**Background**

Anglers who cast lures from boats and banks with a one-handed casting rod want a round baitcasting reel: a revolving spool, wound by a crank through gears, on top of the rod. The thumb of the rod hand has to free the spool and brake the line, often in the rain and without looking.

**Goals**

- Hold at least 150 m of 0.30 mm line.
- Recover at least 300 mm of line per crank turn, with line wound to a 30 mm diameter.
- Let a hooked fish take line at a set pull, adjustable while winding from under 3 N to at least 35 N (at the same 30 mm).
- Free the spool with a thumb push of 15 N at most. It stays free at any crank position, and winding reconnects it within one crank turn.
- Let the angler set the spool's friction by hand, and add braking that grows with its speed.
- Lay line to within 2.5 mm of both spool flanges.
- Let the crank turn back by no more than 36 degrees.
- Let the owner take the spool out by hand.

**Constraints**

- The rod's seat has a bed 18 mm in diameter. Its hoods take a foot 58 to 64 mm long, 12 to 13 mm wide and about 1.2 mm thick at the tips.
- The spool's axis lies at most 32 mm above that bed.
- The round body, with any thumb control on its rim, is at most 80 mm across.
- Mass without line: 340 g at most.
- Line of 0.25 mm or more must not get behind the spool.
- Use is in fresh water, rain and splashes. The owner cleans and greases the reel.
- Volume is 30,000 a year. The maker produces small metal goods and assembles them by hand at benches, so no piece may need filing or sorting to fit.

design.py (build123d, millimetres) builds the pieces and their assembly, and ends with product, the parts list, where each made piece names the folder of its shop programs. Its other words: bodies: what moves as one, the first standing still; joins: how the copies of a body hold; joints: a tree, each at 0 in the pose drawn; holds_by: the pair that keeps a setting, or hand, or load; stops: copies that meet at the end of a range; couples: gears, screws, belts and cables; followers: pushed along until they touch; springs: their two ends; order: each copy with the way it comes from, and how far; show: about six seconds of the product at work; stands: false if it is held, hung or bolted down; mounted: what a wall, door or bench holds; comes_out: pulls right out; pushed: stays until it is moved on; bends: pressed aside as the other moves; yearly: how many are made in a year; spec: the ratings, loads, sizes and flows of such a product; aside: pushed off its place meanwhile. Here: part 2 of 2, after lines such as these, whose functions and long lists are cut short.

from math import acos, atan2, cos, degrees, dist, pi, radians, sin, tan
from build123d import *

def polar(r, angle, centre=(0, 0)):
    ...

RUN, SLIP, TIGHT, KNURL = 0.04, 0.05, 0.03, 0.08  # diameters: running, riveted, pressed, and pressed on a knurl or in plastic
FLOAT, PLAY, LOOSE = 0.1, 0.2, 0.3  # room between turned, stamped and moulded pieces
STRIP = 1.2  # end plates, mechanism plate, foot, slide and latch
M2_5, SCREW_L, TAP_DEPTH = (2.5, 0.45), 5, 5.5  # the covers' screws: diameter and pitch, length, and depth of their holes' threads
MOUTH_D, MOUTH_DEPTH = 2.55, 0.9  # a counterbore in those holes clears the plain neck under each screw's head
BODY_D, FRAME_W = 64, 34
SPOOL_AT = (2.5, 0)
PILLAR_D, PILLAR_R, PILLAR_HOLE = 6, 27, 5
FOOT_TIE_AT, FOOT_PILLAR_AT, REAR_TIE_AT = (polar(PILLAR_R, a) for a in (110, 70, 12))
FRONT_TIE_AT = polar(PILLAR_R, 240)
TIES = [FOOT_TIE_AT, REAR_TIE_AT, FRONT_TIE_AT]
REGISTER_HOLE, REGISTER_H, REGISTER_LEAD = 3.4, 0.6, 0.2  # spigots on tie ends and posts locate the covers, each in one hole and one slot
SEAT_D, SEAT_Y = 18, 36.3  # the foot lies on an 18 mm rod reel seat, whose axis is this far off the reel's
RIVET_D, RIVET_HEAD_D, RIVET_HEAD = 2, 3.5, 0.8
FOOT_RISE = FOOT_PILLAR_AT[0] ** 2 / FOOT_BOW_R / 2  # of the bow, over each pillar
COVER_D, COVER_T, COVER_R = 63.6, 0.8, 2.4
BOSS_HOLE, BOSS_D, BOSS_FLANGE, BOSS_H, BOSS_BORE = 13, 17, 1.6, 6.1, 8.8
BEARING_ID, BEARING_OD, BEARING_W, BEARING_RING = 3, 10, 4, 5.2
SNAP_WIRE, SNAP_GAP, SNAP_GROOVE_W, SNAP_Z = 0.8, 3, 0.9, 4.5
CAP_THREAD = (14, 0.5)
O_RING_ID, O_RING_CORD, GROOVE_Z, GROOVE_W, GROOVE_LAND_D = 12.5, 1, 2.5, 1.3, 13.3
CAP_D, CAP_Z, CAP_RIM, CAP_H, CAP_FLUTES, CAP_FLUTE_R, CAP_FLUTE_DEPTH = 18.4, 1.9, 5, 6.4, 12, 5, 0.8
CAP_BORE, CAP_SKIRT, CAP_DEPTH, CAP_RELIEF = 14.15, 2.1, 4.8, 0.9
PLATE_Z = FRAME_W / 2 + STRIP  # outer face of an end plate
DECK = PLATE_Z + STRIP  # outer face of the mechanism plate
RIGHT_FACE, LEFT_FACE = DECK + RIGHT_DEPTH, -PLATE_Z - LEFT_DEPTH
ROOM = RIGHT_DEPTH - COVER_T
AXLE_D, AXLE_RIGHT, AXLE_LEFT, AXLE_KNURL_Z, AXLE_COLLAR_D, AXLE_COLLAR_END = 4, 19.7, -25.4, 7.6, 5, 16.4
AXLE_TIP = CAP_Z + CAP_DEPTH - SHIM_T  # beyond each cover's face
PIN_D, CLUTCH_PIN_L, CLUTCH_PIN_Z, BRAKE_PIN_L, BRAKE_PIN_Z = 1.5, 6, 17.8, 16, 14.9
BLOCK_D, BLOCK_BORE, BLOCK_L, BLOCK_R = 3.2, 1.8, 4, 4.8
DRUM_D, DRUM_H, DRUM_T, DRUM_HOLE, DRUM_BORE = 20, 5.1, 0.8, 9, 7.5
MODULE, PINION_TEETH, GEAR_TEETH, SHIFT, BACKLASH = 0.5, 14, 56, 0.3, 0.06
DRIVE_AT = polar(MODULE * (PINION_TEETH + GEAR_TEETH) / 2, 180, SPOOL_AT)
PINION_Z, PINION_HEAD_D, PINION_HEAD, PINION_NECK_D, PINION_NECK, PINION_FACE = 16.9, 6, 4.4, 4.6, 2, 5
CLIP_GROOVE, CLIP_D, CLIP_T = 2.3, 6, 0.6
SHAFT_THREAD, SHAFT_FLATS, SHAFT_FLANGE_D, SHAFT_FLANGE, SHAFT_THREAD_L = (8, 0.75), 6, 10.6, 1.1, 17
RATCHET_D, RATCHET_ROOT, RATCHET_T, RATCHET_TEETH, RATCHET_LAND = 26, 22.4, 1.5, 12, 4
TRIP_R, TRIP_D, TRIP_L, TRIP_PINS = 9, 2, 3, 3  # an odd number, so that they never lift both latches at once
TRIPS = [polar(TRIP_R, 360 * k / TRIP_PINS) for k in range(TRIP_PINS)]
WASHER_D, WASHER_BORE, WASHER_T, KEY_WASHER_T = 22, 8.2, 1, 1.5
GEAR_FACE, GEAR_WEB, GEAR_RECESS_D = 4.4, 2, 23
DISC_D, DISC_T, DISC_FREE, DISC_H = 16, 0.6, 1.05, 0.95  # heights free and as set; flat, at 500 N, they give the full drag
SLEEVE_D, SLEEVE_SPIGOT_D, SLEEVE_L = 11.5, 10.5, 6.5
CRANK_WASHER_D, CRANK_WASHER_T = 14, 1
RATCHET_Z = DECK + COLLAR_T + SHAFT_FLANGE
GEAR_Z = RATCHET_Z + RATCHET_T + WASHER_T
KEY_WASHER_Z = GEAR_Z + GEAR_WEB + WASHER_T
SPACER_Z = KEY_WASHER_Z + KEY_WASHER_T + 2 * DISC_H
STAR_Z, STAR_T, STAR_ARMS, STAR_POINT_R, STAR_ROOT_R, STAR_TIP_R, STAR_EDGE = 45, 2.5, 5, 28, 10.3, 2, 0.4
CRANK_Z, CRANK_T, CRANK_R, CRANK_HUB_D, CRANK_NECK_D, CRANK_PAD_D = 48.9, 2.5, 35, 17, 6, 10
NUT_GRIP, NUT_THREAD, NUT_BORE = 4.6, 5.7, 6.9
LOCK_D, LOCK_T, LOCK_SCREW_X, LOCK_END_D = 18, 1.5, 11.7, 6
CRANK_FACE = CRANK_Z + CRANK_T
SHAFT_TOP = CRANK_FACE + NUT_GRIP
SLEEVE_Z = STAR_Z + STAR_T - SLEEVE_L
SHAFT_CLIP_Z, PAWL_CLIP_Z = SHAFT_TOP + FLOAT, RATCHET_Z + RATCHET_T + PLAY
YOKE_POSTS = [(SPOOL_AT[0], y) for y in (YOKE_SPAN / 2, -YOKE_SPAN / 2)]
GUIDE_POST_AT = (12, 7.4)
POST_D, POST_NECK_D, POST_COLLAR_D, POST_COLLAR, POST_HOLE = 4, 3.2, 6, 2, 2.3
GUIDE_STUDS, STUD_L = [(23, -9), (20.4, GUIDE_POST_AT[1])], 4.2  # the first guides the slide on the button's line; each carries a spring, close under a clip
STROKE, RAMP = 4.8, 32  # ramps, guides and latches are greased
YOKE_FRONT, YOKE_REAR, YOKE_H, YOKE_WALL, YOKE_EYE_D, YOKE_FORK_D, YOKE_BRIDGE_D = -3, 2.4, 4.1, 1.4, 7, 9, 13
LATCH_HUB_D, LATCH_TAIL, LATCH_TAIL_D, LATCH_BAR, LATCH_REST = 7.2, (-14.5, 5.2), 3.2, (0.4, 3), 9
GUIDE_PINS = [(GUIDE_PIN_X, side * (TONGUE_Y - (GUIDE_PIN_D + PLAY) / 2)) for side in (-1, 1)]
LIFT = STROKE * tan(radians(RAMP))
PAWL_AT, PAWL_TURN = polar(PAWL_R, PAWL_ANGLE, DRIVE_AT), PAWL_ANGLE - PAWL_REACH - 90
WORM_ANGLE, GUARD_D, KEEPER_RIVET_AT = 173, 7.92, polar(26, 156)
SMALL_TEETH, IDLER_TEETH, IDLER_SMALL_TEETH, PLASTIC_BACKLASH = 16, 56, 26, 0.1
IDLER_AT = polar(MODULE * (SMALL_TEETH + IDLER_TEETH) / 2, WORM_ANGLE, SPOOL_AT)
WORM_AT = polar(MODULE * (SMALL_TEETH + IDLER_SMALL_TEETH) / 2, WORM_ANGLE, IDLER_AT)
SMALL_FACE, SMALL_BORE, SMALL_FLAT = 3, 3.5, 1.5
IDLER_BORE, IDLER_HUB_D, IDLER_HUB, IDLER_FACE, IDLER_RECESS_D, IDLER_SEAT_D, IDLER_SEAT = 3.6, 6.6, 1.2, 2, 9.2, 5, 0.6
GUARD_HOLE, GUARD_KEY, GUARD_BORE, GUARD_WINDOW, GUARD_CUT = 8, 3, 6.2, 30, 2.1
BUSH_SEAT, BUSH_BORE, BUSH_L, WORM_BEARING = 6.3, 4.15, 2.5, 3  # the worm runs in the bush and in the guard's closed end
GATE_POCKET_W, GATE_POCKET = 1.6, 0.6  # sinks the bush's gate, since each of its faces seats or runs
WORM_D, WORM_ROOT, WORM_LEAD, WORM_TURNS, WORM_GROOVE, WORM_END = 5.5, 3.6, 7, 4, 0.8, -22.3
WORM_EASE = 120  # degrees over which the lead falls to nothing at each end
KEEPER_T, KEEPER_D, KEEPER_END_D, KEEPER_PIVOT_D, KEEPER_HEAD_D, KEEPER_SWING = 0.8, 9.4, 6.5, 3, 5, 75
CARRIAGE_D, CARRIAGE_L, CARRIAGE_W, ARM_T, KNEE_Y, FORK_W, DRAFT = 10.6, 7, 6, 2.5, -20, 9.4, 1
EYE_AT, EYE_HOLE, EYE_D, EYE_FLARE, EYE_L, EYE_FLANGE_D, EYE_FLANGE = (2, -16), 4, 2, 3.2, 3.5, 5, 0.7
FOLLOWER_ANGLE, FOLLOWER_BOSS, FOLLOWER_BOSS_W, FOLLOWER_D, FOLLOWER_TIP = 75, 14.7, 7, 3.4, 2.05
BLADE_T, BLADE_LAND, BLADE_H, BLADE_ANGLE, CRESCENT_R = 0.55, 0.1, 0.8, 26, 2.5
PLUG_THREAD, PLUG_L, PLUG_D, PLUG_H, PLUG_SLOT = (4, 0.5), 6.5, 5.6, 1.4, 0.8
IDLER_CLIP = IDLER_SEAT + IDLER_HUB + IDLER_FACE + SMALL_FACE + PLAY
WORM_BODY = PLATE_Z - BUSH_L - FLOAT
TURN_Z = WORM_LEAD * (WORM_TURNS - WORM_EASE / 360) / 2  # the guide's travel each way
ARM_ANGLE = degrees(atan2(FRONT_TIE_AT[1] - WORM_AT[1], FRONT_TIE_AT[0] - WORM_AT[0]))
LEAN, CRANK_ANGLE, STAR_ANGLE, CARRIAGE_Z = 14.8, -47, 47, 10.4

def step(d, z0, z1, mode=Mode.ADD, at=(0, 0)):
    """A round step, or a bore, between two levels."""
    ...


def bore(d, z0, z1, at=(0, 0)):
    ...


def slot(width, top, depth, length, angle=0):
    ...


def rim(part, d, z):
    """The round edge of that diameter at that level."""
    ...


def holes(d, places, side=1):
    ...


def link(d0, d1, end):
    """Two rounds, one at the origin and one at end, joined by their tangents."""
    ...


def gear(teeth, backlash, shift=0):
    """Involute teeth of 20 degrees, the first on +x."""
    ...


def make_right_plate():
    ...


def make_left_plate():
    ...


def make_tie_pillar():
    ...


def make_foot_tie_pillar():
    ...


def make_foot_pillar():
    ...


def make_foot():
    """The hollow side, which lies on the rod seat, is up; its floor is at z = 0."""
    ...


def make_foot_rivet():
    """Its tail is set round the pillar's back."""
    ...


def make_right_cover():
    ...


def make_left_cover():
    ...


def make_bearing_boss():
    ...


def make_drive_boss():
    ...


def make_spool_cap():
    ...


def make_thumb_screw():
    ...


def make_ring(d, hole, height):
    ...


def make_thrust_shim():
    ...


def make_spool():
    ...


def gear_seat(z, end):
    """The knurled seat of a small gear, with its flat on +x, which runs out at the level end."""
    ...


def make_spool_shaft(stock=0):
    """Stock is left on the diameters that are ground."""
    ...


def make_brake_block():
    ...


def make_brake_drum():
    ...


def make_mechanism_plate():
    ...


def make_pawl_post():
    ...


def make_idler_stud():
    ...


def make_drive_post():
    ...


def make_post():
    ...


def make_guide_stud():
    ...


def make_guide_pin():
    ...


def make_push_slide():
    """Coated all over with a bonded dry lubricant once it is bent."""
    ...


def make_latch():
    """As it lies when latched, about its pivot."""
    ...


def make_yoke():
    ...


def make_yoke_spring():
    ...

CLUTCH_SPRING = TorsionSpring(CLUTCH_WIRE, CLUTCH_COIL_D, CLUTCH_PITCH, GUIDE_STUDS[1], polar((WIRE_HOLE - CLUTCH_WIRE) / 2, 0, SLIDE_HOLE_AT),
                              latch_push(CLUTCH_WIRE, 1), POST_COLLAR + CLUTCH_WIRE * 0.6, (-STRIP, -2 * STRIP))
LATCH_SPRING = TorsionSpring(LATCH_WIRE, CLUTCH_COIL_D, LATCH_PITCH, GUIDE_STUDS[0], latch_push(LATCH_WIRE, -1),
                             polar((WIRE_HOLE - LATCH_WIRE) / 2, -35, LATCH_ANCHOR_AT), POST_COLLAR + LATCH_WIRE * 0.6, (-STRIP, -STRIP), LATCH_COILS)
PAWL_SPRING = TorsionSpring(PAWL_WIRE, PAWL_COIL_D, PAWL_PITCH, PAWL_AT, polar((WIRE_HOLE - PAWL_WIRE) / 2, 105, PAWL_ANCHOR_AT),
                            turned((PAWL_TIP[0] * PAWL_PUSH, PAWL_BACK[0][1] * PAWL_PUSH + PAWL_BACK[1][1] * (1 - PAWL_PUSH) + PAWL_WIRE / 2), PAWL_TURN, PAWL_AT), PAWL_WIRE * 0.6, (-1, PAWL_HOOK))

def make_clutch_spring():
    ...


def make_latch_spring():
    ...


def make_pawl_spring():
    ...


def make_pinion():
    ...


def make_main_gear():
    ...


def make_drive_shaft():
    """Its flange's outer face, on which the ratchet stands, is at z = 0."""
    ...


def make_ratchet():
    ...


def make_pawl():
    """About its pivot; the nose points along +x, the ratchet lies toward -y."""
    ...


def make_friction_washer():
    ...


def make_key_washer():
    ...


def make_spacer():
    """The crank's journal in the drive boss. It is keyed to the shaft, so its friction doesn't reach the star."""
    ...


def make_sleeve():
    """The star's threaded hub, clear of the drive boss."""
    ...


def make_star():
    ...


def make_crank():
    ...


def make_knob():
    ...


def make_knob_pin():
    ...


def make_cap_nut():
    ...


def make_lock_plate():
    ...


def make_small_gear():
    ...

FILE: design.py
def make_idler():
    web = IDLER_HUB + IDLER_FACE
    with BuildPart() as p:
        for teeth, z, face in ((IDLER_TEETH, IDLER_HUB, IDLER_FACE), (IDLER_SMALL_TEETH, web, SMALL_FACE)):
            with BuildSketch(Plane.XY.offset(z)):
                add(gear(teeth, PLASTIC_BACKLASH))
            extrude(amount=face)
        bore(IDLER_RECESS_D, web, web + SMALL_FACE)
        step(IDLER_HUB_D, 0, web + SMALL_FACE)
        bore(IDLER_BORE, 0, web + SMALL_FACE)
    return p.part

def groove_z(angle):
    """The level of the worm's groove, so many degrees on from its left end."""
    from_end = min(angle, 360 * WORM_TURNS - angle)
    rise = WORM_LEAD / 360 * (from_end ** 2 / WORM_EASE / 2 if from_end < WORM_EASE else from_end - WORM_EASE / 2)
    return rise - TURN_Z if from_end == angle else TURN_Z - rise


def make_worm():
    """One endless groove: a right-hand and a left-hand helix, which curve into each other on +x at both ends."""
    with BuildPart() as p:
        add(make_ring(WORM_D, WORM_ROOT, 2 * WORM_BODY).moved(Pos(Z=-WORM_BODY)))
        for first in range(0, 360 * WORM_TURNS, 180):
            with BuildPart(mode=Mode.PRIVATE) as half_turn:
                for angle in range(first, first + 181, 15):
                    with BuildSketch(Plane.XZ.rotated((0, 0, angle))):
                        with Locations(((WORM_D + WORM_ROOT) / 4, groove_z(angle))):
                            Rectangle(WORM_D - WORM_ROOT, WORM_GROOVE)
                loft()
            for hand in (half_turn.part, half_turn.part.mirror(Plane.XZ)):
                add(hand, mode=Mode.SUBTRACT)
        step(WORM_ROOT, -WORM_BODY, WORM_BODY)
        step(WORM_BEARING - RUN, WORM_BODY, PLATE_Z - LOOSE)
        step(AXLE_D, WORM_END + SMALL_FACE, -WORM_BODY)
        gear_seat(WORM_END, WORM_END)
    return p.part


def make_worm_guard():
    with BuildPart() as p:
        step(GUARD_D, -PLATE_Z, PLATE_Z)
        bore(WORM_BEARING, -PLATE_Z, PLATE_Z)
        bore(GUARD_BORE, -PLATE_Z, PLATE_Z - BUSH_L)
        bore(BUSH_SEAT, -PLATE_Z, BUSH_L - PLATE_Z)
        with Locations((GUARD_CUT, 0, 0)):
            Box(GUARD_D, GUARD_D, GUARD_WINDOW, align=(Align.MIN, Align.CENTER, Align.CENTER), mode=Mode.SUBTRACT)
        with Locations((GUARD_KEY, 0, FRAME_W / 2)):
            Box(GUARD_D, GUARD_D, STRIP, align=(Align.MIN, Align.CENTER, Align.MIN), mode=Mode.SUBTRACT)
    return p.part


def make_worm_bush():
    """Stays on the worm, between its shoulder and its gear. Its gate lies in a pocket in one end, and it works either way round."""
    with BuildPart() as p:
        add(make_ring(BUSH_SEAT - SLIP, BUSH_BORE, BUSH_L))
        Box(BUSH_SEAT, GATE_POCKET_W, GATE_POCKET, align=(Align.MIN, Align.CENTER, Align.MIN), mode=Mode.SUBTRACT)
    return p.part


def make_worm_keeper():
    """Shuts guard and bush in. With the left cover off, it swings outward about its rivet and lets them and the worm out."""
    end = (KEEPER_RIVET_AT[0] - WORM_AT[0], KEEPER_RIVET_AT[1] - WORM_AT[1])
    with BuildPart() as p:
        with BuildSketch() as s:
            add(link(KEEPER_D, KEEPER_END_D, end))
            with BuildLine(mode=Mode.PRIVATE):
                swing = CenterArc(end, dist(end, (0, 0)), degrees(atan2(-end[1], -end[0])), KEEPER_SWING)
            SlotArc(swing, AXLE_D + 2 * PLAY, mode=Mode.SUBTRACT)
            holes(KEEPER_PIVOT_D + FLOAT, [end])
        extrude(amount=KEEPER_T)
    return p.part

def carriage_casting():
    """About the guard. The arm stands square to the line, then bends to a fork on the front pillar. The bore is cored small."""
    knee, fork = (EYE_AT[0], KNEE_Y), (FRONT_TIE_AT[0] - WORM_AT[0], FRONT_TIE_AT[1] - WORM_AT[1])
    with BuildPart() as p:
        with BuildSketch():
            for end in ((EYE_AT[0], 0), fork):
                SlotCenterPoint((Vector(knee) + end) / 2, knee, ARM_T)
            with Locations(Pos(fork) * Rot(Z=ARM_ANGLE)):
                Circle(FORK_W / 2)
                Circle((PILLAR_D + LOOSE) / 2, mode=Mode.SUBTRACT)
                Rectangle(FORK_W, PILLAR_D + LOOSE, align=(Align.MIN, Align.CENTER), mode=Mode.SUBTRACT)
                with Locations((PILLAR_D / 3, 0)):
                    Rectangle(FORK_W, FORK_W, align=(Align.MIN, Align.CENTER), mode=Mode.SUBTRACT)
        extrude(amount=CARRIAGE_W / 2, both=True, taper=DRAFT)
        with BuildSketch():
            Circle(CARRIAGE_D / 2)
        extrude(amount=CARRIAGE_L / 2, both=True, taper=DRAFT)
        with BuildSketch():
            Rectangle(FOLLOWER_BOSS, FOLLOWER_BOSS_W, FOLLOWER_ANGLE, align=(Align.MIN, Align.CENTER))
        extrude(amount=CARRIAGE_W / 2, both=True, taper=DRAFT)
        with BuildSketch():
            Circle(GUARD_HOLE / 2 - 0.5)
        extrude(amount=CARRIAGE_L / 2, both=True, taper=-3 * DRAFT, mode=Mode.SUBTRACT)
    return p.part


def make_carriage():
    with BuildPart() as p:
        add(carriage_casting())
        bore(GUARD_HOLE, -CARRIAGE_L, CARRIAGE_L)
        with Locations(EYE_AT):
            Cylinder(EYE_HOLE / 2, 2 * ARM_T, rotation=(0, 90, 0), mode=Mode.SUBTRACT)
        with Locations(Plane(polar(FOLLOWER_BOSS, FOLLOWER_ANGLE), z_dir=polar(1, FOLLOWER_ANGLE))):
            CounterBoreHole((PLUG_THREAD[0] - PLUG_THREAD[1]) / 2, PLUG_THREAD[0] / 2, PLUG_L + 0.8, FOLLOWER_BOSS)
    return p.part


def make_follower():
    """The blade is a crescent that straddles the worm. It bridges the crossings, and its pointed ends pass their tips."""
    with BuildPart() as p:
        with BuildSketch():
            with BuildLine():
                sides = [ThreePointArc((-k * FOLLOWER_D / 2, k * BLADE_LAND / 2), (0, k * BLADE_T / 2), (k * FOLLOWER_D / 2, k * BLADE_LAND / 2)) for k in (1, -1)]
                for a, b in (sides, sides[::-1]):
                    Line(a @ 1, b @ 0)
            make_face()
            Circle(FOLLOWER_D / 2, mode=Mode.INTERSECT)
        extrude(amount=BLADE_H, both=True)
        with Locations((0, 0, -CRESCENT_R)):
            Cylinder(CRESCENT_R, FOLLOWER_D, rotation=(90, 0, 0), mode=Mode.SUBTRACT)
        step(FOLLOWER_D, BLADE_H, FOLLOWER_BOSS - PLUG_L - FOLLOWER_TIP - SLIP)
    return p.part


def make_follower_cap():
    with BuildPart() as p:
        step(PLUG_THREAD[0], -PLUG_L, 0)
        step(PLUG_D, 0, PLUG_H)
        slot(PLUG_SLOT, PLUG_H, PLUG_H / 2, PLUG_D)
    return p.part


# Standard parts
def make_screw(thread, length, head_d, head_h, cross=False):
    with BuildPart() as p:
        step(thread[0], -length, 0)
        step(head_d, 0, head_h)
        fillet(rim(p, head_d, head_h), head_h * 0.55)
        if cross:
            for angle in (0, 90):
                with BuildSketch(Plane.XZ.rotated((0, 0, angle))):
                    Polygon((-0.3 * head_d, head_h), (0, head_h - 0.35 * head_d), (0.3 * head_d, head_h), align=None)
                extrude(amount=0.07 * head_d, both=True, mode=Mode.SUBTRACT)
        else:
            slot(0.24 * thread[0], head_h, head_h / 2, head_d)
    return p.part


def make_pin(d, length):
    with BuildPart() as p:
        step(d, 0, length)
        chamfer(p.edges().filter_by(GeomType.CIRCLE), d / 10)
    return p.part


def make_keeper_rivet():
    """From the left plate's inner face, on which its tail is set to a dome."""
    with BuildPart() as p:
        step(RIVET_HEAD_D, 0, RIVET_HEAD)
        fillet(rim(p, RIVET_HEAD_D, RIVET_HEAD), RIVET_HEAD - FLOAT)
        step(RIVET_D, -STRIP, 0)
        step(KEEPER_PIVOT_D, -STRIP - KEEPER_T, -STRIP)
        step(KEEPER_HEAD_D, -STRIP - KEEPER_T - RIVET_HEAD, -STRIP - KEEPER_T)
    return p.part


def make_line_eye():
    """Its flange bears at z = 0, and its bore is one radius from end to end."""
    r, end = (EYE_HOLE - SLIP) / 2, EYE_FLANGE - EYE_L
    with BuildPart() as p:
        with BuildSketch(Plane.XZ):
            with BuildLine():
                throat = ThreePointArc((EYE_FLARE / 2, end), (EYE_D / 2, end + EYE_L / 2), (EYE_FLARE / 2, EYE_FLANGE))
                Polyline(throat @ 1, (EYE_FLANGE_D / 2, EYE_FLANGE), (EYE_FLANGE_D / 2, 0), (r, 0), (r, end), throat @ 0)
            make_face()
        revolve(axis=Axis.Z)
    return p.part


def make_snap_ring():
    with BuildPart() as p:
        Torus(BEARING_OD / 2, SNAP_WIRE / 2)
        Box(BEARING_OD, SNAP_GAP, 2 * SNAP_WIRE, align=(Align.MIN, Align.CENTER, Align.CENTER), mode=Mode.SUBTRACT)
    return p.part


def make_clip():
    with BuildPart() as p:
        add(make_ring(CLIP_D, CLIP_GROOVE, CLIP_T))
        Box(CLIP_D, 0.85 * CLIP_GROOVE, 2 * CLIP_T, align=(Align.MIN, Align.CENTER, Align.CENTER), mode=Mode.SUBTRACT)
    return p.part


def make_outer_ring():
    with BuildPart() as p:
        add(make_ring(BEARING_OD, BEARING_RING + 0.4, BEARING_W))
        chamfer(rim(p, BEARING_OD, 0) + rim(p, BEARING_OD, BEARING_W), 0.3)
    return p.part


def make_o_ring():
    with BuildPart() as p:
        Torus((O_RING_ID + O_RING_CORD) / 2, O_RING_CORD / 2)
    return p.part


def make_disc_spring():
    with BuildPart() as p:
        with BuildSketch(Plane.XZ):
            Polygon((DISC_D / 2, 0), (DISC_D / 2, DISC_T), (WASHER_BORE / 2, DISC_H), (WASHER_BORE / 2, DISC_H - DISC_T), align=None)
        revolve(axis=Axis.Z)
    return p.part


# Places
REEL = Pos(0, 0, BODY_D / 2) * Rot(X=90) * Rot(Z=LEAN)
FLIP = Rot(X=180)


def at(xy, z, angle=0):
    return REEL * Pos(*xy, z) * Rot(Z=angle)


def meshed(angle, teeth, way, other):
    """The angle of the gear that lies in that way from a gear, and meshes with it."""
    return way + 180 + 180 / other - (angle - way) * teeth / other


WORM_TURN = FOLLOWER_ANGLE - 360 * (CARRIAGE_Z + TURN_Z) / WORM_LEAD - WORM_EASE / 2
IDLER_TURN = meshed(WORM_TURN, SMALL_TEETH, WORM_ANGLE + 180, IDLER_SMALL_TEETH)
SPOOL_TURN = meshed(IDLER_TURN, IDLER_TEETH, WORM_ANGLE + 180, SMALL_TEETH)
GEAR_TURN = meshed(SPOOL_TURN, PINION_TEETH, 180, GEAR_TEETH)
KNOBS = [polar(side * CRANK_R, CRANK_ANGLE, DRIVE_AT) for side in (1, -1)]
BOSSES = [at(SPOOL_AT, RIGHT_FACE), at(SPOOL_AT, LEFT_FACE) * FLIP]
FOOT = at((0, SEAT_Y - SEAT_D / 2 - FOOT_RISE / 2), 0) * Rot(X=-90)
BRAKE = at(SPOOL_AT, BRAKE_PIN_Z, SPOOL_TURN)
CLIPS = [(DRIVE_AT, SHAFT_CLIP_Z), (PAWL_AT, PAWL_CLIP_Z), *[(xy, DECK + STUD_L) for xy in GUIDE_STUDS], (IDLER_AT, LEFT_FACE + COVER_T + IDLER_CLIP)]
FOLLOWER = at(WORM_AT, CARRIAGE_Z, FOLLOWER_ANGLE) * Rot(Y=90)

if __name__ == "__main__":
    def drive(z):
        return at(DRIVE_AT, z, CRANK_ANGLE)

    tie, post, thumb_screw, knob, knob_pin = make_tie_pillar(), make_post(), make_thumb_screw(), make_knob(), make_knob_pin()
    boss, cap, small_gear, washer, disc = make_bearing_boss(), make_spool_cap(), make_small_gear(), make_friction_washer(), make_disc_spring()
    assembly = Compound(children=[
        at((0, 0), FRAME_W / 2) * make_right_plate(),  # Right plate-1
        at((0, 0), -FRAME_W / 2) * FLIP * make_left_plate(),  # Left plate-1
        at(FOOT_TIE_AT, 0) * make_foot_tie_pillar(),  # Foot tie pillar-1
        at(FOOT_PILLAR_AT, 0) * make_foot_pillar(),  # Foot pillar-1
        *[at(xy, 0) * tie for xy in (REAR_TIE_AT, FRONT_TIE_AT)],  # Tie pillar
        FOOT * make_foot(),  # Foot-1
        *[FOOT * Pos(x, 0, FOOT_RISE / 2) * make_foot_rivet() for x, _ in (FOOT_TIE_AT, FOOT_PILLAR_AT)],  # Foot rivet
        at((0, 0), DECK) * make_right_cover(),  # Right cover-1
        at((0, 0), -PLATE_Z) * FLIP * make_left_cover(),  # Left cover-1
        *[at(xy, RIGHT_FACE, a) * thumb_screw for xy, a in zip(TIES, (35, 100, 0))],  # Thumb screw
        *[at(xy, RIGHT_FACE, 65) * make_screw(M2_5, SCREW_L, 5, 1.5) for xy in YOKE_POSTS],  # Cover screw
        at(GUIDE_POST_AT, RIGHT_FACE) * make_screw(M2_5, SCREW_L, 4.5, 1.7, cross=True),  # Cross screw-1
        *[at(xy, LEFT_FACE) * FLIP * make_screw(M2_5, SCREW_L, 5, 1.5) for xy in TIES],  # Left screw
        *[place * boss for place in BOSSES],  # Bearing boss
        *[place * make_outer_ring() for place in BOSSES],  # Bearing outer ring
        *[place * make_ring(BEARING_RING, BEARING_ID, BEARING_W) for place in BOSSES],  # Bearing inner ring
        *[place * Pos(Z=SNAP_Z) * make_snap_ring() for place in BOSSES],  # Snap ring
        *[place * Pos(Z=GROOVE_Z + GROOVE_W / 2) * make_o_ring() for place in BOSSES],  # O-ring
        *[place * Pos(Z=AXLE_TIP) * make_thrust_shim() for place in BOSSES],  # Thrust shim
        *[place * Pos(Z=CAP_Z) * Rot(Z=5) * cap for place in BOSSES],  # Spool cap
        at(DRIVE_AT, RIGHT_FACE) * make_drive_boss(),  # Drive boss-1
        at(SPOOL_AT, 0, SPOOL_TURN) * make_spool(),  # Spool-1
        at(SPOOL_AT, 0, SPOOL_TURN) * make_spool_shaft(),  # Spool shaft-1
        at(SPOOL_AT, CLUTCH_PIN_Z, SPOOL_TURN) * Rot(Y=90) * Pos(Z=-CLUTCH_PIN_L / 2) * make_pin(PIN_D, CLUTCH_PIN_L),  # Clutch pin-1
        BRAKE * Rot(X=90) * Pos(Z=-BRAKE_PIN_L / 2) * make_pin(PIN_D, BRAKE_PIN_L),  # Brake pin-1
        *[BRAKE * Rot(X=a) * Pos(Z=BLOCK_R) * make_brake_block() for a in (-90, 90)],  # Brake block
        at((0, 0), PLATE_Z) * make_mechanism_plate(),  # Mechanism plate-1
        at(SPOOL_AT, PLATE_Z) * make_brake_drum(),  # Brake drum-1
        at(DRIVE_AT, DECK) * make_drive_post(),  # Drive post-1
        *[at(xy, DECK) * post for xy in (*YOKE_POSTS, GUIDE_POST_AT)],  # Post
        *[at(xy, DECK) * make_guide_stud() for xy in GUIDE_STUDS],  # Guide stud
        *[at(xy, DECK) * make_guide_pin() for xy in GUIDE_PINS],  # Guide pin
        at(PAWL_AT, DECK) * make_pawl_post(),  # Pawl post-1
        at((0, 0), DECK) * make_push_slide(),  # Push slide-1
        at(YOKE_POSTS[1], DECK, LATCH_REST) * make_latch(),  # Latch-1
        at(YOKE_POSTS[0], DECK + STRIP, -LATCH_REST) * FLIP * make_latch(),  # Latch-2
        at(GUIDE_STUDS[0], DECK) * make_latch_spring(),  # Latch spring-1
        at(GUIDE_STUDS[1], DECK) * make_clutch_spring(),  # Clutch spring-1
        at(SPOOL_AT, DECK + POST_COLLAR) * make_yoke(),  # Yoke-1
        *[at(xy, DECK + POST_COLLAR + YOKE_H) * make_yoke_spring() for xy in YOKE_POSTS],  # Yoke spring
        at(SPOOL_AT, PINION_Z, SPOOL_TURN) * make_pinion(),  # Pinion-1
        at(PAWL_AT, RATCHET_Z, PAWL_TURN) * make_pawl(),  # Pawl-1
        at(PAWL_AT, DECK) * make_pawl_spring(),  # Pawl spring-1
        drive(RATCHET_Z) * make_drive_shaft(),  # Drive shaft-1
        drive(RATCHET_Z) * make_ratchet(),  # Ratchet-1
        *[drive(RATCHET_Z + RATCHET_T - FLOAT - TRIP_L) * Pos(xy) * make_pin(TRIP_D, TRIP_L) for xy in TRIPS],  # Trip pin
        *[drive(z) * washer for z in (GEAR_Z - WASHER_T, GEAR_Z + GEAR_WEB)],  # Friction washer
        at(DRIVE_AT, GEAR_Z, GEAR_TURN) * make_main_gear(),  # Main gear-1
        drive(KEY_WASHER_Z) * make_key_washer(),  # Key washer-1
        *[drive(SPACER_Z - DISC_H) * Rot(X=a) * disc for a in (180, 0)],  # Disc spring
        drive(SPACER_Z) * make_spacer(),  # Spacer-1
        at(DRIVE_AT, SLEEVE_Z, STAR_ANGLE) * make_sleeve(),  # Sleeve-1
        at(DRIVE_AT, STAR_Z, STAR_ANGLE) * make_star(),  # Star-1
        drive(CRANK_Z - CRANK_WASHER_T) * make_ring(CRANK_WASHER_D, SHAFT_THREAD[0], CRANK_WASHER_T),  # Crank washer-1
        drive(CRANK_Z) * make_crank(),  # Crank-1
        *[at(xy, CRANK_FACE) * knob_pin for xy in KNOBS],  # Knob pin
        *[at(xy, CRANK_FACE + PLAY) * knob for xy in KNOBS],  # Knob
        *[at(xy, z) * make_clip() for xy, z in CLIPS],  # Clip
        drive(CRANK_FACE) * make_cap_nut(),  # Cap nut-1
        drive(CRANK_FACE) * make_lock_plate(),  # Lock plate-1
        drive(CRANK_FACE + LOCK_T) * Pos(LOCK_SCREW_X, 0) * Rot(Z=-20) * make_screw(M2_5, LOCK_T + CRANK_T, 4.5, 1.6),  # Lock screw-1
        at(SPOOL_AT, AXLE_LEFT, SPOOL_TURN) * small_gear,  # Small gear-1
        at(WORM_AT, WORM_END, WORM_TURN) * small_gear,  # Small gear-2
        at(IDLER_AT, LEFT_FACE + COVER_T + IDLER_SEAT + PLAY / 2, IDLER_TURN) * make_idler(),  # Idler-1
        at(IDLER_AT, LEFT_FACE + COVER_T) * make_idler_stud(),  # Idler stud-1
        at(WORM_AT, 0, WORM_TURN) * make_worm(),  # Worm-1
        at(WORM_AT, 0, FOLLOWER_ANGLE) * make_worm_guard(),  # Worm guard-1
        at(WORM_AT, -PLATE_Z) * make_worm_bush(),  # Worm bush-1
        at(WORM_AT, -PLATE_Z - KEEPER_T) * make_worm_keeper(),  # Worm keeper-1
        at(KEEPER_RIVET_AT, -FRAME_W / 2) * make_keeper_rivet(),  # Keeper rivet-1
        at(WORM_AT, CARRIAGE_Z) * make_carriage(),  # Carriage-1
        at(WORM_AT, CARRIAGE_Z) * Pos(EYE_AT) * Rot(Y=90) * Pos(Z=ARM_T / 2) * make_line_eye(),  # Line eye-1
        FOLLOWER * Pos(Z=FOLLOWER_TIP) * Rot(Z=90 + BLADE_ANGLE) * make_follower(),  # Follower-1
        FOLLOWER * Pos(Z=FOLLOWER_BOSS) * make_follower_cap(),  # Follower cap-1
    ])


def spot(xy, z=0):
    return list(at(xy, z).position)


def way(xy):
    return list(at(xy, 0).position - REEL.position)

def made(name, material, finish, **more):
    return {name: {"folder": name.lower().replace(" ", "_"), "material": material, "finish": finish, **more}}


def thread(size, z0, z1, male=False):
    return {"male": male, "d": size[0], "pitch": size[1], "from": [0, 0, z0], "to": [0, 0, z1]}


def screw(name, length):
    return {"bought": f"{name} M2.5 x {length:g}, A2, with locking patch", "material": STAINLESS, "finish": "chrome", "threads": [thread(M2_5, 0, -length, True)]}


def bought(name, material, **more):
    return {"bought": name, "material": material, "finish": "stainless steel", **more}


def copies(name, count):
    return [f"{name}-{k + 1}" for k in range(count)]


def hinge(name, on, xy, axis, **more):
    return {"name": name, "type": "hinge", "on": on, "moves": name, "at": spot(xy), "axis": axis, **more}


def slide(name, on, xy, z, axis, span, **more):
    return {"name": name, "type": "slide", "on": on, "moves": name, "at": spot(xy, z), "axis": axis, "range": span, **more}


def put(names, side, travel=60):
    return {"put": [names] if isinstance(names, str) else names, "from": side, "travel": travel}


def group(name, first, *steps):
    return {"group": name, "steps": [{"put": [first]}, *steps]}


def tip(spring, centre, k):
    return spot((centre[0] + spring.hooks[k][0], centre[1] + spring.hooks[k][1]), DECK + spring.tips[k])


RIGHT, LEFT = [0, -1, 0], [0, 1, 0]
SHEET, BAR, SOFT_BRASS, FREE_BRASS = "aluminium 5052-H32", "stainless steel 303", "brass C260", "brass C360"
STAINLESS, SPRING, ACETAL, BLACK = "stainless steel 304", "stainless spring steel 301", "acetal (POM)", "#101012 anodised"
BRONZE, HARDENED = "phosphor bronze", "stainless steel 420"
PILLARS = ["Foot tie pillar-1", "Foot pillar-1", *copies("Tie pillar", 2)]
TIE_THREADS = [thread(M2_5, z + way * MOUTH_DEPTH, z + way * TAP_DEPTH) for z, way in ((LEFT_FACE + COVER_T - REGISTER_H, 1), (RIGHT_FACE - COVER_T + REGISTER_H, -1))]
RADIAL = [way(polar(1, SPOOL_TURN + a)) for a in (90, -90)]
BLOCK_OUT = ((DRUM_D / 2 - DRUM_T) ** 2 - BLOCK_D ** 2 / 4) ** 0.5 - BLOCK_R - BLOCK_L
LINE_TORQUE = 40 * 15  # N mm: the drag's 40 N on a spool filled to 15 mm radius
STAR_TRAVEL = [STAR_Z + STAR_T + CRANK_WASHER_T - CRANK_Z, 2 * (DISC_H - DISC_T)]
SWUNG = {"Worm keeper-1": way(polar(KEEPER_D, WORM_ANGLE))}

product = {
    "name": "Round baitcasting reel",
    "yearly": 30000,
    "pieces": {
        **made("Right plate", SHEET, BLACK), **made("Left plate", SHEET, BLACK),
        **made("Foot tie pillar", STAINLESS, "stainless steel", set=True, threads=TIE_THREADS),
        **made("Tie pillar", STAINLESS, "stainless steel", set=True, threads=TIE_THREADS),
        **made("Foot pillar", STAINLESS, "stainless steel", set=True), **made("Foot", BRONZE, "chrome"),
        **made("Right cover", SHEET, "brushed aluminium"), **made("Left cover", SHEET, "brushed aluminium"),
        **made("Thumb screw", SOFT_BRASS, "chrome", threads=[thread(M2_5, 0, -SCREW_L, True)]),
        **made("Bearing boss", SOFT_BRASS, "chrome", set=True, threads=[thread(CAP_THREAD, GROOVE_Z + GROOVE_W, BOSS_H, True)]),
        **made("Spool cap", FREE_BRASS, "chrome", threads=[thread(CAP_THREAD, CAP_SKIRT, CAP_DEPTH - CAP_RELIEF)]),
        **made("Thrust shim", BRONZE, "bronze"), **made("Drive boss", SOFT_BRASS, "chrome", set=True),
        **made("Spool", "aluminium 6061-T6", BLACK), **made("Spool shaft", HARDENED, "stainless steel"),
        **made("Brake block", "phenolic laminate", "brown plastic"), **made("Brake drum", SOFT_BRASS, "brass", set=True),
        **made("Mechanism plate", STAINLESS, "blackened steel"), **made("Drive post", STAINLESS, "stainless steel", set=True),
        **made("Post", STAINLESS, "stainless steel", set=True), **made("Guide stud", STAINLESS, "stainless steel", set=True),
        **made("Pawl post", STAINLESS, "stainless steel", set=True), **made("Guide pin", STAINLESS, "stainless steel", set=True),
        **made("Push slide", STAINLESS, "#2b2c2e paint"), **made("Latch", STAINLESS, "stainless steel"), **made("Latch spring", SPRING, "stainless steel", flexible=True),
        **made("Clutch spring", SPRING, "stainless steel", flexible=True), **made("Pawl spring", SPRING, "stainless steel", flexible=True),
        **made("Yoke", ACETAL, "black plastic"), **made("Yoke spring", SPRING, "stainless steel"),
        **made("Pinion", HARDENED, "stainless steel"), **made("Main gear", BRONZE, "bronze"),
        **made("Pawl", SPRING, "stainless steel"), **made("Ratchet", SPRING, "stainless steel"),
        **made("Drive shaft", BRONZE, "bronze", threads=[thread(SHAFT_THREAD, SHAFT_TOP - RATCHET_Z - SHAFT_THREAD_L, SHAFT_TOP - RATCHET_Z, True)]),
        **made("Friction washer", "leather", "brown leather"), **made("Key washer", SPRING, "stainless steel"), **made("Spacer", "sintered stainless steel", "stainless steel"),
        **made("Sleeve", BAR, "stainless steel", threads=[thread(SHAFT_THREAD, 0, SLEEVE_L)]), **made("Star", SOFT_BRASS, "#101012 paint"),
        **made("Crank", "aluminium 7075-T6", BLACK), **made("Knob", "bakelite", "#0c0c0d plastic"), **made("Knob pin", STAINLESS, "stainless steel", set=True),
        **made("Cap nut", FREE_BRASS, "chrome", threads=[thread(SHAFT_THREAD, 0, NUT_THREAD)]), **made("Lock plate", SOFT_BRASS, "chrome"),
        **made("Small gear", "PA6", "white plastic"), **made("Idler", ACETAL, "white plastic"), **made("Idler stud", STAINLESS, "stainless steel", set=True),
        **made("Worm", BAR, "stainless steel"), **made("Worm guard", FREE_BRASS, "chrome"), **made("Worm bush", ACETAL, "white plastic"),
        **made("Worm keeper", SOFT_BRASS, "brass"), **made("Follower", HARDENED, "stainless steel"),
        **made("Carriage", "zinc", "chrome", threads=[{**thread(PLUG_THREAD, 0, 0), **{end: [*polar(r, FOLLOWER_ANGLE), 0] for end, r in (("from", FOLLOWER_BOSS), ("to", FOLLOWER_BOSS - PLUG_L))}}]),
        **made("Follower cap", SOFT_BRASS, "chrome", threads=[thread(PLUG_THREAD, 0, -PLUG_L, True)]),
        "Foot rivet": bought("countersunk solid rivet 2 x 8, 90 deg head 3.5, A2", STAINLESS, grams=0.2, set=True),
        "Keeper rivet": bought("shoulder rivet 2 x 3, shoulder 3 x 0.8, head 5, A2", STAINLESS, grams=0.25, set=True),
        "Line eye": {"bought": "flanged ceramic guide eyelet 2 x 4 x 3.5, polished alumina", "material": "ceramic", "finish": "#55565a ceramic", "grams": 0.13},
        "Cover screw": screw("slotted pan head screw ISO 1580", SCREW_L), "Left screw": screw("slotted pan head screw ISO 1580", SCREW_L),
        "Cross screw": screw("cross pan head screw JIS B 1111", SCREW_L), "Lock screw": screw("slotted cheese head screw DIN 84", LOCK_T + CRANK_T),
        "Bearing outer ring": bought("BEARING 623", HARDENED), "Bearing inner ring": bought("BEARING 623", HARDENED),
        "Snap ring": bought("round wire snap ring DIN 7993 B10, in a bore 10, wire 0.8", SPRING, grams=0.11, flexible=True),
        "O-ring": {"bought": "ORING 12.5x1", "material": "rubber NBR"}, "Clip": bought("DIN6799 2.3", SPRING),
        "Clutch pin": bought("coiled spring pin ISO 8750 1.5 x 6", HARDENED, grams=0.06), "Brake pin": bought("coiled spring pin ISO 8750 1.5 x 16", HARDENED, grams=0.16),
        "Trip pin": bought("ISO2338 2x3", HARDENED),
        "Disc spring": bought(f"disc spring DIN 2093 B, 16 x 8.2 x 0.6, {DISC_FREE} high, 410 N", SPRING, grams=0.7, flexible=True),
        "Crank washer": bought("shim ring 8 x 14 x 1, DIN 988", STAINLESS, grams=0.8),
    },
    "bodies": {
        "frame": ["Right plate-1"],
        # The friction washers, disc springs and crank washer aren't keyed, the shims lie loose in the caps, and the shaft slides in its inner rings
        "crank": ["Crank-1", "Drive shaft-1", "Ratchet-1", *copies("Trip pin", TRIP_PINS), *copies("Friction washer", 2), "Key washer-1",
                  *copies("Disc spring", 2), "Crank washer-1", *copies("Knob pin", 2), "Cap nut-1", "Lock plate-1", "Lock screw-1"],
        "knob 1": ["Knob-1"], "knob 2": ["Knob-2"], "star": ["Star-1", "Sleeve-1"], "spacer": ["Spacer-1"], "gear": ["Main gear-1"], "pawl": ["Pawl-1"],
        "button": ["Push slide-1"], "latch 1": ["Latch-1"], "latch 2": ["Latch-2"], "yoke": ["Yoke-1"], "pinion": ["Pinion-1"],
        "spool": ["Spool-1", "Spool shaft-1", "Clutch pin-1", "Brake pin-1", "Small gear-1", *copies("Bearing inner ring", 2)],
        "block 1": ["Brake block-1"], "block 2": ["Brake block-2"],
        "right cap": ["Spool cap-1", "Thrust shim-1"], "left cap": ["Spool cap-2", "Thrust shim-2"],
        "idler": ["Idler-1"], "worm": ["Worm-1", "Small gear-2"], "guide": ["Carriage-1", "Line eye-1", "Follower-1", "Follower cap-1"],  # the follower swivels in the carriage
    },
    "joins": [
        *[[pillar, plate, "stake"] for pillar in PILLARS for plate in ("Right plate-1", "Left plate-1")],
        ["Foot rivet-1", "Foot tie pillar-1", "stake"], ["Foot rivet-2", "Foot pillar-1", "stake"], ["Keeper rivet-1", "Left plate-1", "stake"],
        *[[name, "Mechanism plate-1", "stake"] for name in ("Brake drum-1", "Drive post-1", *copies("Post", 3), *copies("Guide stud", 2), *copies("Guide pin", 2), "Pawl post-1")],
        ["Bearing boss-1", "Right cover-1", "stake"], ["Drive boss-1", "Right cover-1", "stake"],
        ["Bearing boss-2", "Left cover-1", "stake"], ["Idler stud-1", "Left cover-1", "stake"],
        *[[name, "Crank-1", "stake"] for name in copies("Knob pin", 2)],
        *[[name, "Ratchet-1", "press"] for name in copies("Trip pin", TRIP_PINS)],
        *[[f"Snap ring-{k}", f"Bearing boss-{k}", "snap"] for k in (1, 2)],
        *[[name, "Spool shaft-1", "press"] for name in ("Spool-1", "Clutch pin-1", "Brake pin-1", "Small gear-1")],
        ["Small gear-2", "Worm-1", "press"], ["Star-1", "Sleeve-1", "press"], ["Line eye-1", "Carriage-1", "glue"],
    ],
    "joints": [
        # The crank's shaft turns on the drive post, and the gear slips on that shaft. The pawl lets the crank turn forward only
        {**hinge("wind", "frame", DRIVE_AT, LEFT), "moves": "gear"},
        {**hinge("drag slip", "gear", DRIVE_AT, LEFT), "moves": "crank", "holds_by": ["Friction washer-2", "Main gear-1"]},
        *[hinge(f"knob {k + 1}", "crank", xy, RIGHT) for k, xy in enumerate(KNOBS)],
        {**hinge("star", "crank", DRIVE_AT, LEFT), "type": "screw", "pitch": SHAFT_THREAD[1], "range": [360 / SHAFT_THREAD[1] * z for z in STAR_TRAVEL], "holds_by": ["Spacer-1", "Sleeve-1"]},
        slide("spacer", "crank", DRIVE_AT, SPACER_Z, LEFT, STAR_TRAVEL),
        # Pawl, latches and yoke are sprung on what they follow: their ranges end at the lift in use, not at a stop
        hinge("pawl", "frame", PAWL_AT, RIGHT, range=[-1, 12]),
        slide("button", "frame", GUIDE_STUDS[0], DECK, way((-1, 0)), [0, STROKE]),
        *[hinge(name, "frame", xy, axis, range=[-LATCH_REST, 0.5]) for name, xy, axis in (("latch 1", YOKE_POSTS[1], RIGHT), ("latch 2", YOKE_POSTS[0], LEFT))],
        slide("yoke", "frame", SPOOL_AT, DECK + POST_COLLAR, RIGHT, [0, LIFT]),
        hinge("spool", "frame", SPOOL_AT, RIGHT),
        slide("pinion", "spool", SPOOL_AT, PINION_Z, RIGHT, [0, LIFT]),
        *[slide(f"block {k + 1}", "spool", SPOOL_AT, BRAKE_PIN_Z, axis, [AXLE_COLLAR_D / 2 - BLOCK_R, BLOCK_OUT], holds_by="load") for k, axis in enumerate(RADIAL)],
        # The caps bear on the shaft at 0. Either goes END_PLAY further in when the other is backed off, which centres the spool
        *[{**hinge(name, "frame", SPOOL_AT, axis), "type": "screw", "pitch": CAP_THREAD[1], "range": [0, 360 * (BOSS_H - CAP_Z) / CAP_THREAD[1]], "comes_out": True, "holds_by": [f"O-ring-{k}", f"Spool cap-{k}"]}
          for k, name, axis in ((1, "right cap", RIGHT), (2, "left cap", LEFT))],
        hinge("idler", "frame", IDLER_AT, LEFT),
        hinge("worm", "frame", WORM_AT, RIGHT),
        slide("guide", "frame", WORM_AT, CARRIAGE_Z, LEFT, [CARRIAGE_Z - TURN_Z, CARRIAGE_Z + TURN_Z]),
    ],
    "stops": [{"joint": "button", "at": s, "between": ["Push slide-1", "Guide stud-1"]} for s in (0, STROKE)],
    "couples": [
        # The gear drives the pinion, which drives the spool by the clutch pin: lifted, it lets the spool run free
        {"follows": "spool", "drive": "wind", "ratio": GEAR_TEETH / PINION_TEETH, "between": ["Pinion-1", "Main gear-1"]},
        {"follows": "pinion", "drive": "yoke", "ratio": 1, "between": ["Pinion-1", "Yoke-1"]},
        {"follows": "idler", "drive": "spool", "ratio": SMALL_TEETH / IDLER_TEETH, "between": ["Idler-1", "Small gear-1"]},
        {"follows": "worm", "drive": "idler", "ratio": IDLER_SMALL_TEETH / SMALL_TEETH, "between": ["Small gear-2", "Idler-1"]},
        # One pass of the guide: at each end the groove's curve swivels the follower and brings the guide back
        {"follows": "guide", "drive": "worm", "ratio": WORM_LEAD / 360, "between": ["Follower-1", "Worm-1"]},
    ],
    "followers": [
        {"joint": "pawl", "between": ["Pawl-1", "Ratchet-1"], "toward": -1},
        {"joint": "yoke", "between": ["Yoke-1", "Push slide-1"], "toward": -1},
        *[{"joint": f"latch {k}", "between": [f"Latch-{k}", "Push slide-1", *copies("Trip pin", TRIP_PINS)], "toward": -1} for k in (1, 2)],
        # The sleeve pushes the spacer in. The disc springs bring it back only as far as their free height, and then it stays
        {"joint": "spacer", "between": ["Spacer-1", "Sleeve-1"], "pushed": True},
    ],
    "springs": [
        {"copy": "Clutch spring-1", "from": ["button", tip(CLUTCH_SPRING, GUIDE_STUDS[1], 0)], "to": ["latch 2", tip(CLUTCH_SPRING, GUIDE_STUDS[1], 1)]},
        {"copy": "Latch spring-1", "from": ["latch 1", tip(LATCH_SPRING, GUIDE_STUDS[0], 0)], "to": ["frame", tip(LATCH_SPRING, GUIDE_STUDS[0], 1)]},
        {"copy": "Pawl spring-1", "from": ["frame", tip(PAWL_SPRING, PAWL_AT, 0)], "to": ["pawl", tip(PAWL_SPRING, PAWL_AT, 1)]},
        *[{"copy": f"Yoke spring-{k + 1}", "from": ["yoke", spot(xy, DECK + POST_COLLAR + YOKE_H)], "to": ["frame", spot(xy, DECK + ROOM)]} for k, xy in enumerate(YOKE_POSTS)],
    ],
    "bends": [["Disc spring-2", "Spacer-1"]],
    "order": [
        group("worm", "Worm-1", put("Worm bush-1", LEFT), put("Small gear-2", LEFT)),
        group("carriage", "Carriage-1", put("Line eye-1", way((1, 0)))),
        group("spool", "Spool shaft-1", put("Clutch pin-1", way(polar(1, SPOOL_TURN))), put("Brake pin-1", RADIAL[0]),
              put("Brake block-1", RADIAL[0]), put("Brake block-2", RADIAL[1]), put("Spool-1", LEFT), put("Small gear-1", LEFT)),
        group("left side", "Left cover-1", put("Bearing boss-2", LEFT), put(["Bearing outer ring-2", "Bearing inner ring-2"], LEFT),
              put("Snap ring-2", LEFT), put("O-ring-2", LEFT), put("Idler stud-1", RIGHT), put("Idler-1", RIGHT), put("Clip-5", way((-1, 0)))),
        group("yoke", "Yoke-1", put("Pinion-1", way((-1, 0)))),
        group("drive", "Ratchet-1", put(copies("Trip pin", TRIP_PINS), LEFT), put("Drive shaft-1", LEFT)),
        group("cover", "Right cover-1", put("Bearing boss-1", RIGHT), put("Drive boss-1", RIGHT), put(["Bearing outer ring-1", "Bearing inner ring-1"], RIGHT),
              put("Snap ring-1", RIGHT), put("O-ring-1", RIGHT)),
        # The guide pins are riveted before the brake drum covers their tails
        group("right side", "Mechanism plate-1", put(["Drive post-1", "Pawl post-1", *copies("Guide pin", 2)], RIGHT), put("Brake drum-1", LEFT), put("Push slide-1", RIGHT),
              put(copies("Latch", 2), RIGHT), put([*copies("Post", 3), *copies("Guide stud", 2)], RIGHT), put(["Clutch spring-1", "Latch spring-1", "Pawl spring-1"], RIGHT),
              put("Pawl-1", RIGHT), put(["Clip-2", "Clip-3", "Clip-4"], way((-1, 0))), put("@yoke", RIGHT), put(copies("Yoke spring", 2), RIGHT), put("@drive", RIGHT),
              *[put(name, RIGHT) for name in ("Friction washer-1", "Main gear-1", "Friction washer-2", "Key washer-1", *copies("Disc spring", 2), "Spacer-1", "@cover")],
              put([*copies("Cover screw", 2), "Cross screw-1"], RIGHT)),
        group("star", "Sleeve-1", put("Star-1", RIGHT)),
        group("handle", "Crank-1", put(copies("Knob", 2), RIGHT), put(copies("Knob pin", 2), RIGHT)),
        {"put": ["Left plate-1"]}, put("Worm keeper-1", LEFT), put("Keeper rivet-1", LEFT), put(PILLARS, RIGHT), put("Right plate-1", RIGHT),
        put("Foot-1", way((0, 1))), put(copies("Foot rivet", 2), way((0, 1))),
        # The level wind goes into the riveted frame, and comes out of it, with the keeper swung aside
        {"put": ["@carriage"], "path": [way(polar(-PILLAR_D, ARM_ANGLE)), way((-40, 0))]},
        *[{**put(name, LEFT), "aside": SWUNG} for name in ("Worm guard-1", "@worm")],
        *[put(name, way(polar(1, FOLLOWER_ANGLE))) for name in ("Follower-1", "Follower cap-1")], put("@left side", LEFT), put(copies("Left screw", 3), LEFT),
        put("@spool", RIGHT, 80), put("@right side", RIGHT), put(copies("Thumb screw", 3), RIGHT),
        put("Thrust shim-1", RIGHT), put("Spool cap-1", RIGHT), put("Thrust shim-2", LEFT), put("Spool cap-2", LEFT),
        *[put(name, RIGHT) for name in ("@star", "Crank washer-1", "@handle")], put("Clip-1", way((-1, 0))),
        *[put(name, RIGHT) for name in ("Cap nut-1", "Lock plate-1", "Lock screw-1")],
    ],
    "show": [
        # Either latch keeps the button in, whatever the crank's angle. Winding, the trip pins lift first one and then the other, and the button springs out.
        {"move": {"button": STROKE}, "seconds": 0.8}, {"move": {"wind": 48}, "seconds": 0.5}, {"move": {"button": 0}, "seconds": 0.3},
        {"move": {"wind": 570}, "seconds": 3.5, "steady": True}, {"move": {"star": 120}, "seconds": 1},
    ],
    "stands": False,
    "mounted": ["Foot-1"],
    "spec": {"grams": 295, "loads": [{"joint": "wind", "newton_metres": LINE_TORQUE * GEAR_TEETH / PINION_TEETH / 1000}],
             "work": [{"drive": "button", "by": "finger", "out": "pinion", "travel": LIFT}, {"drive": "wind", "by": "hand", "out": "spool", "newtons": LINE_TORQUE}]},
}
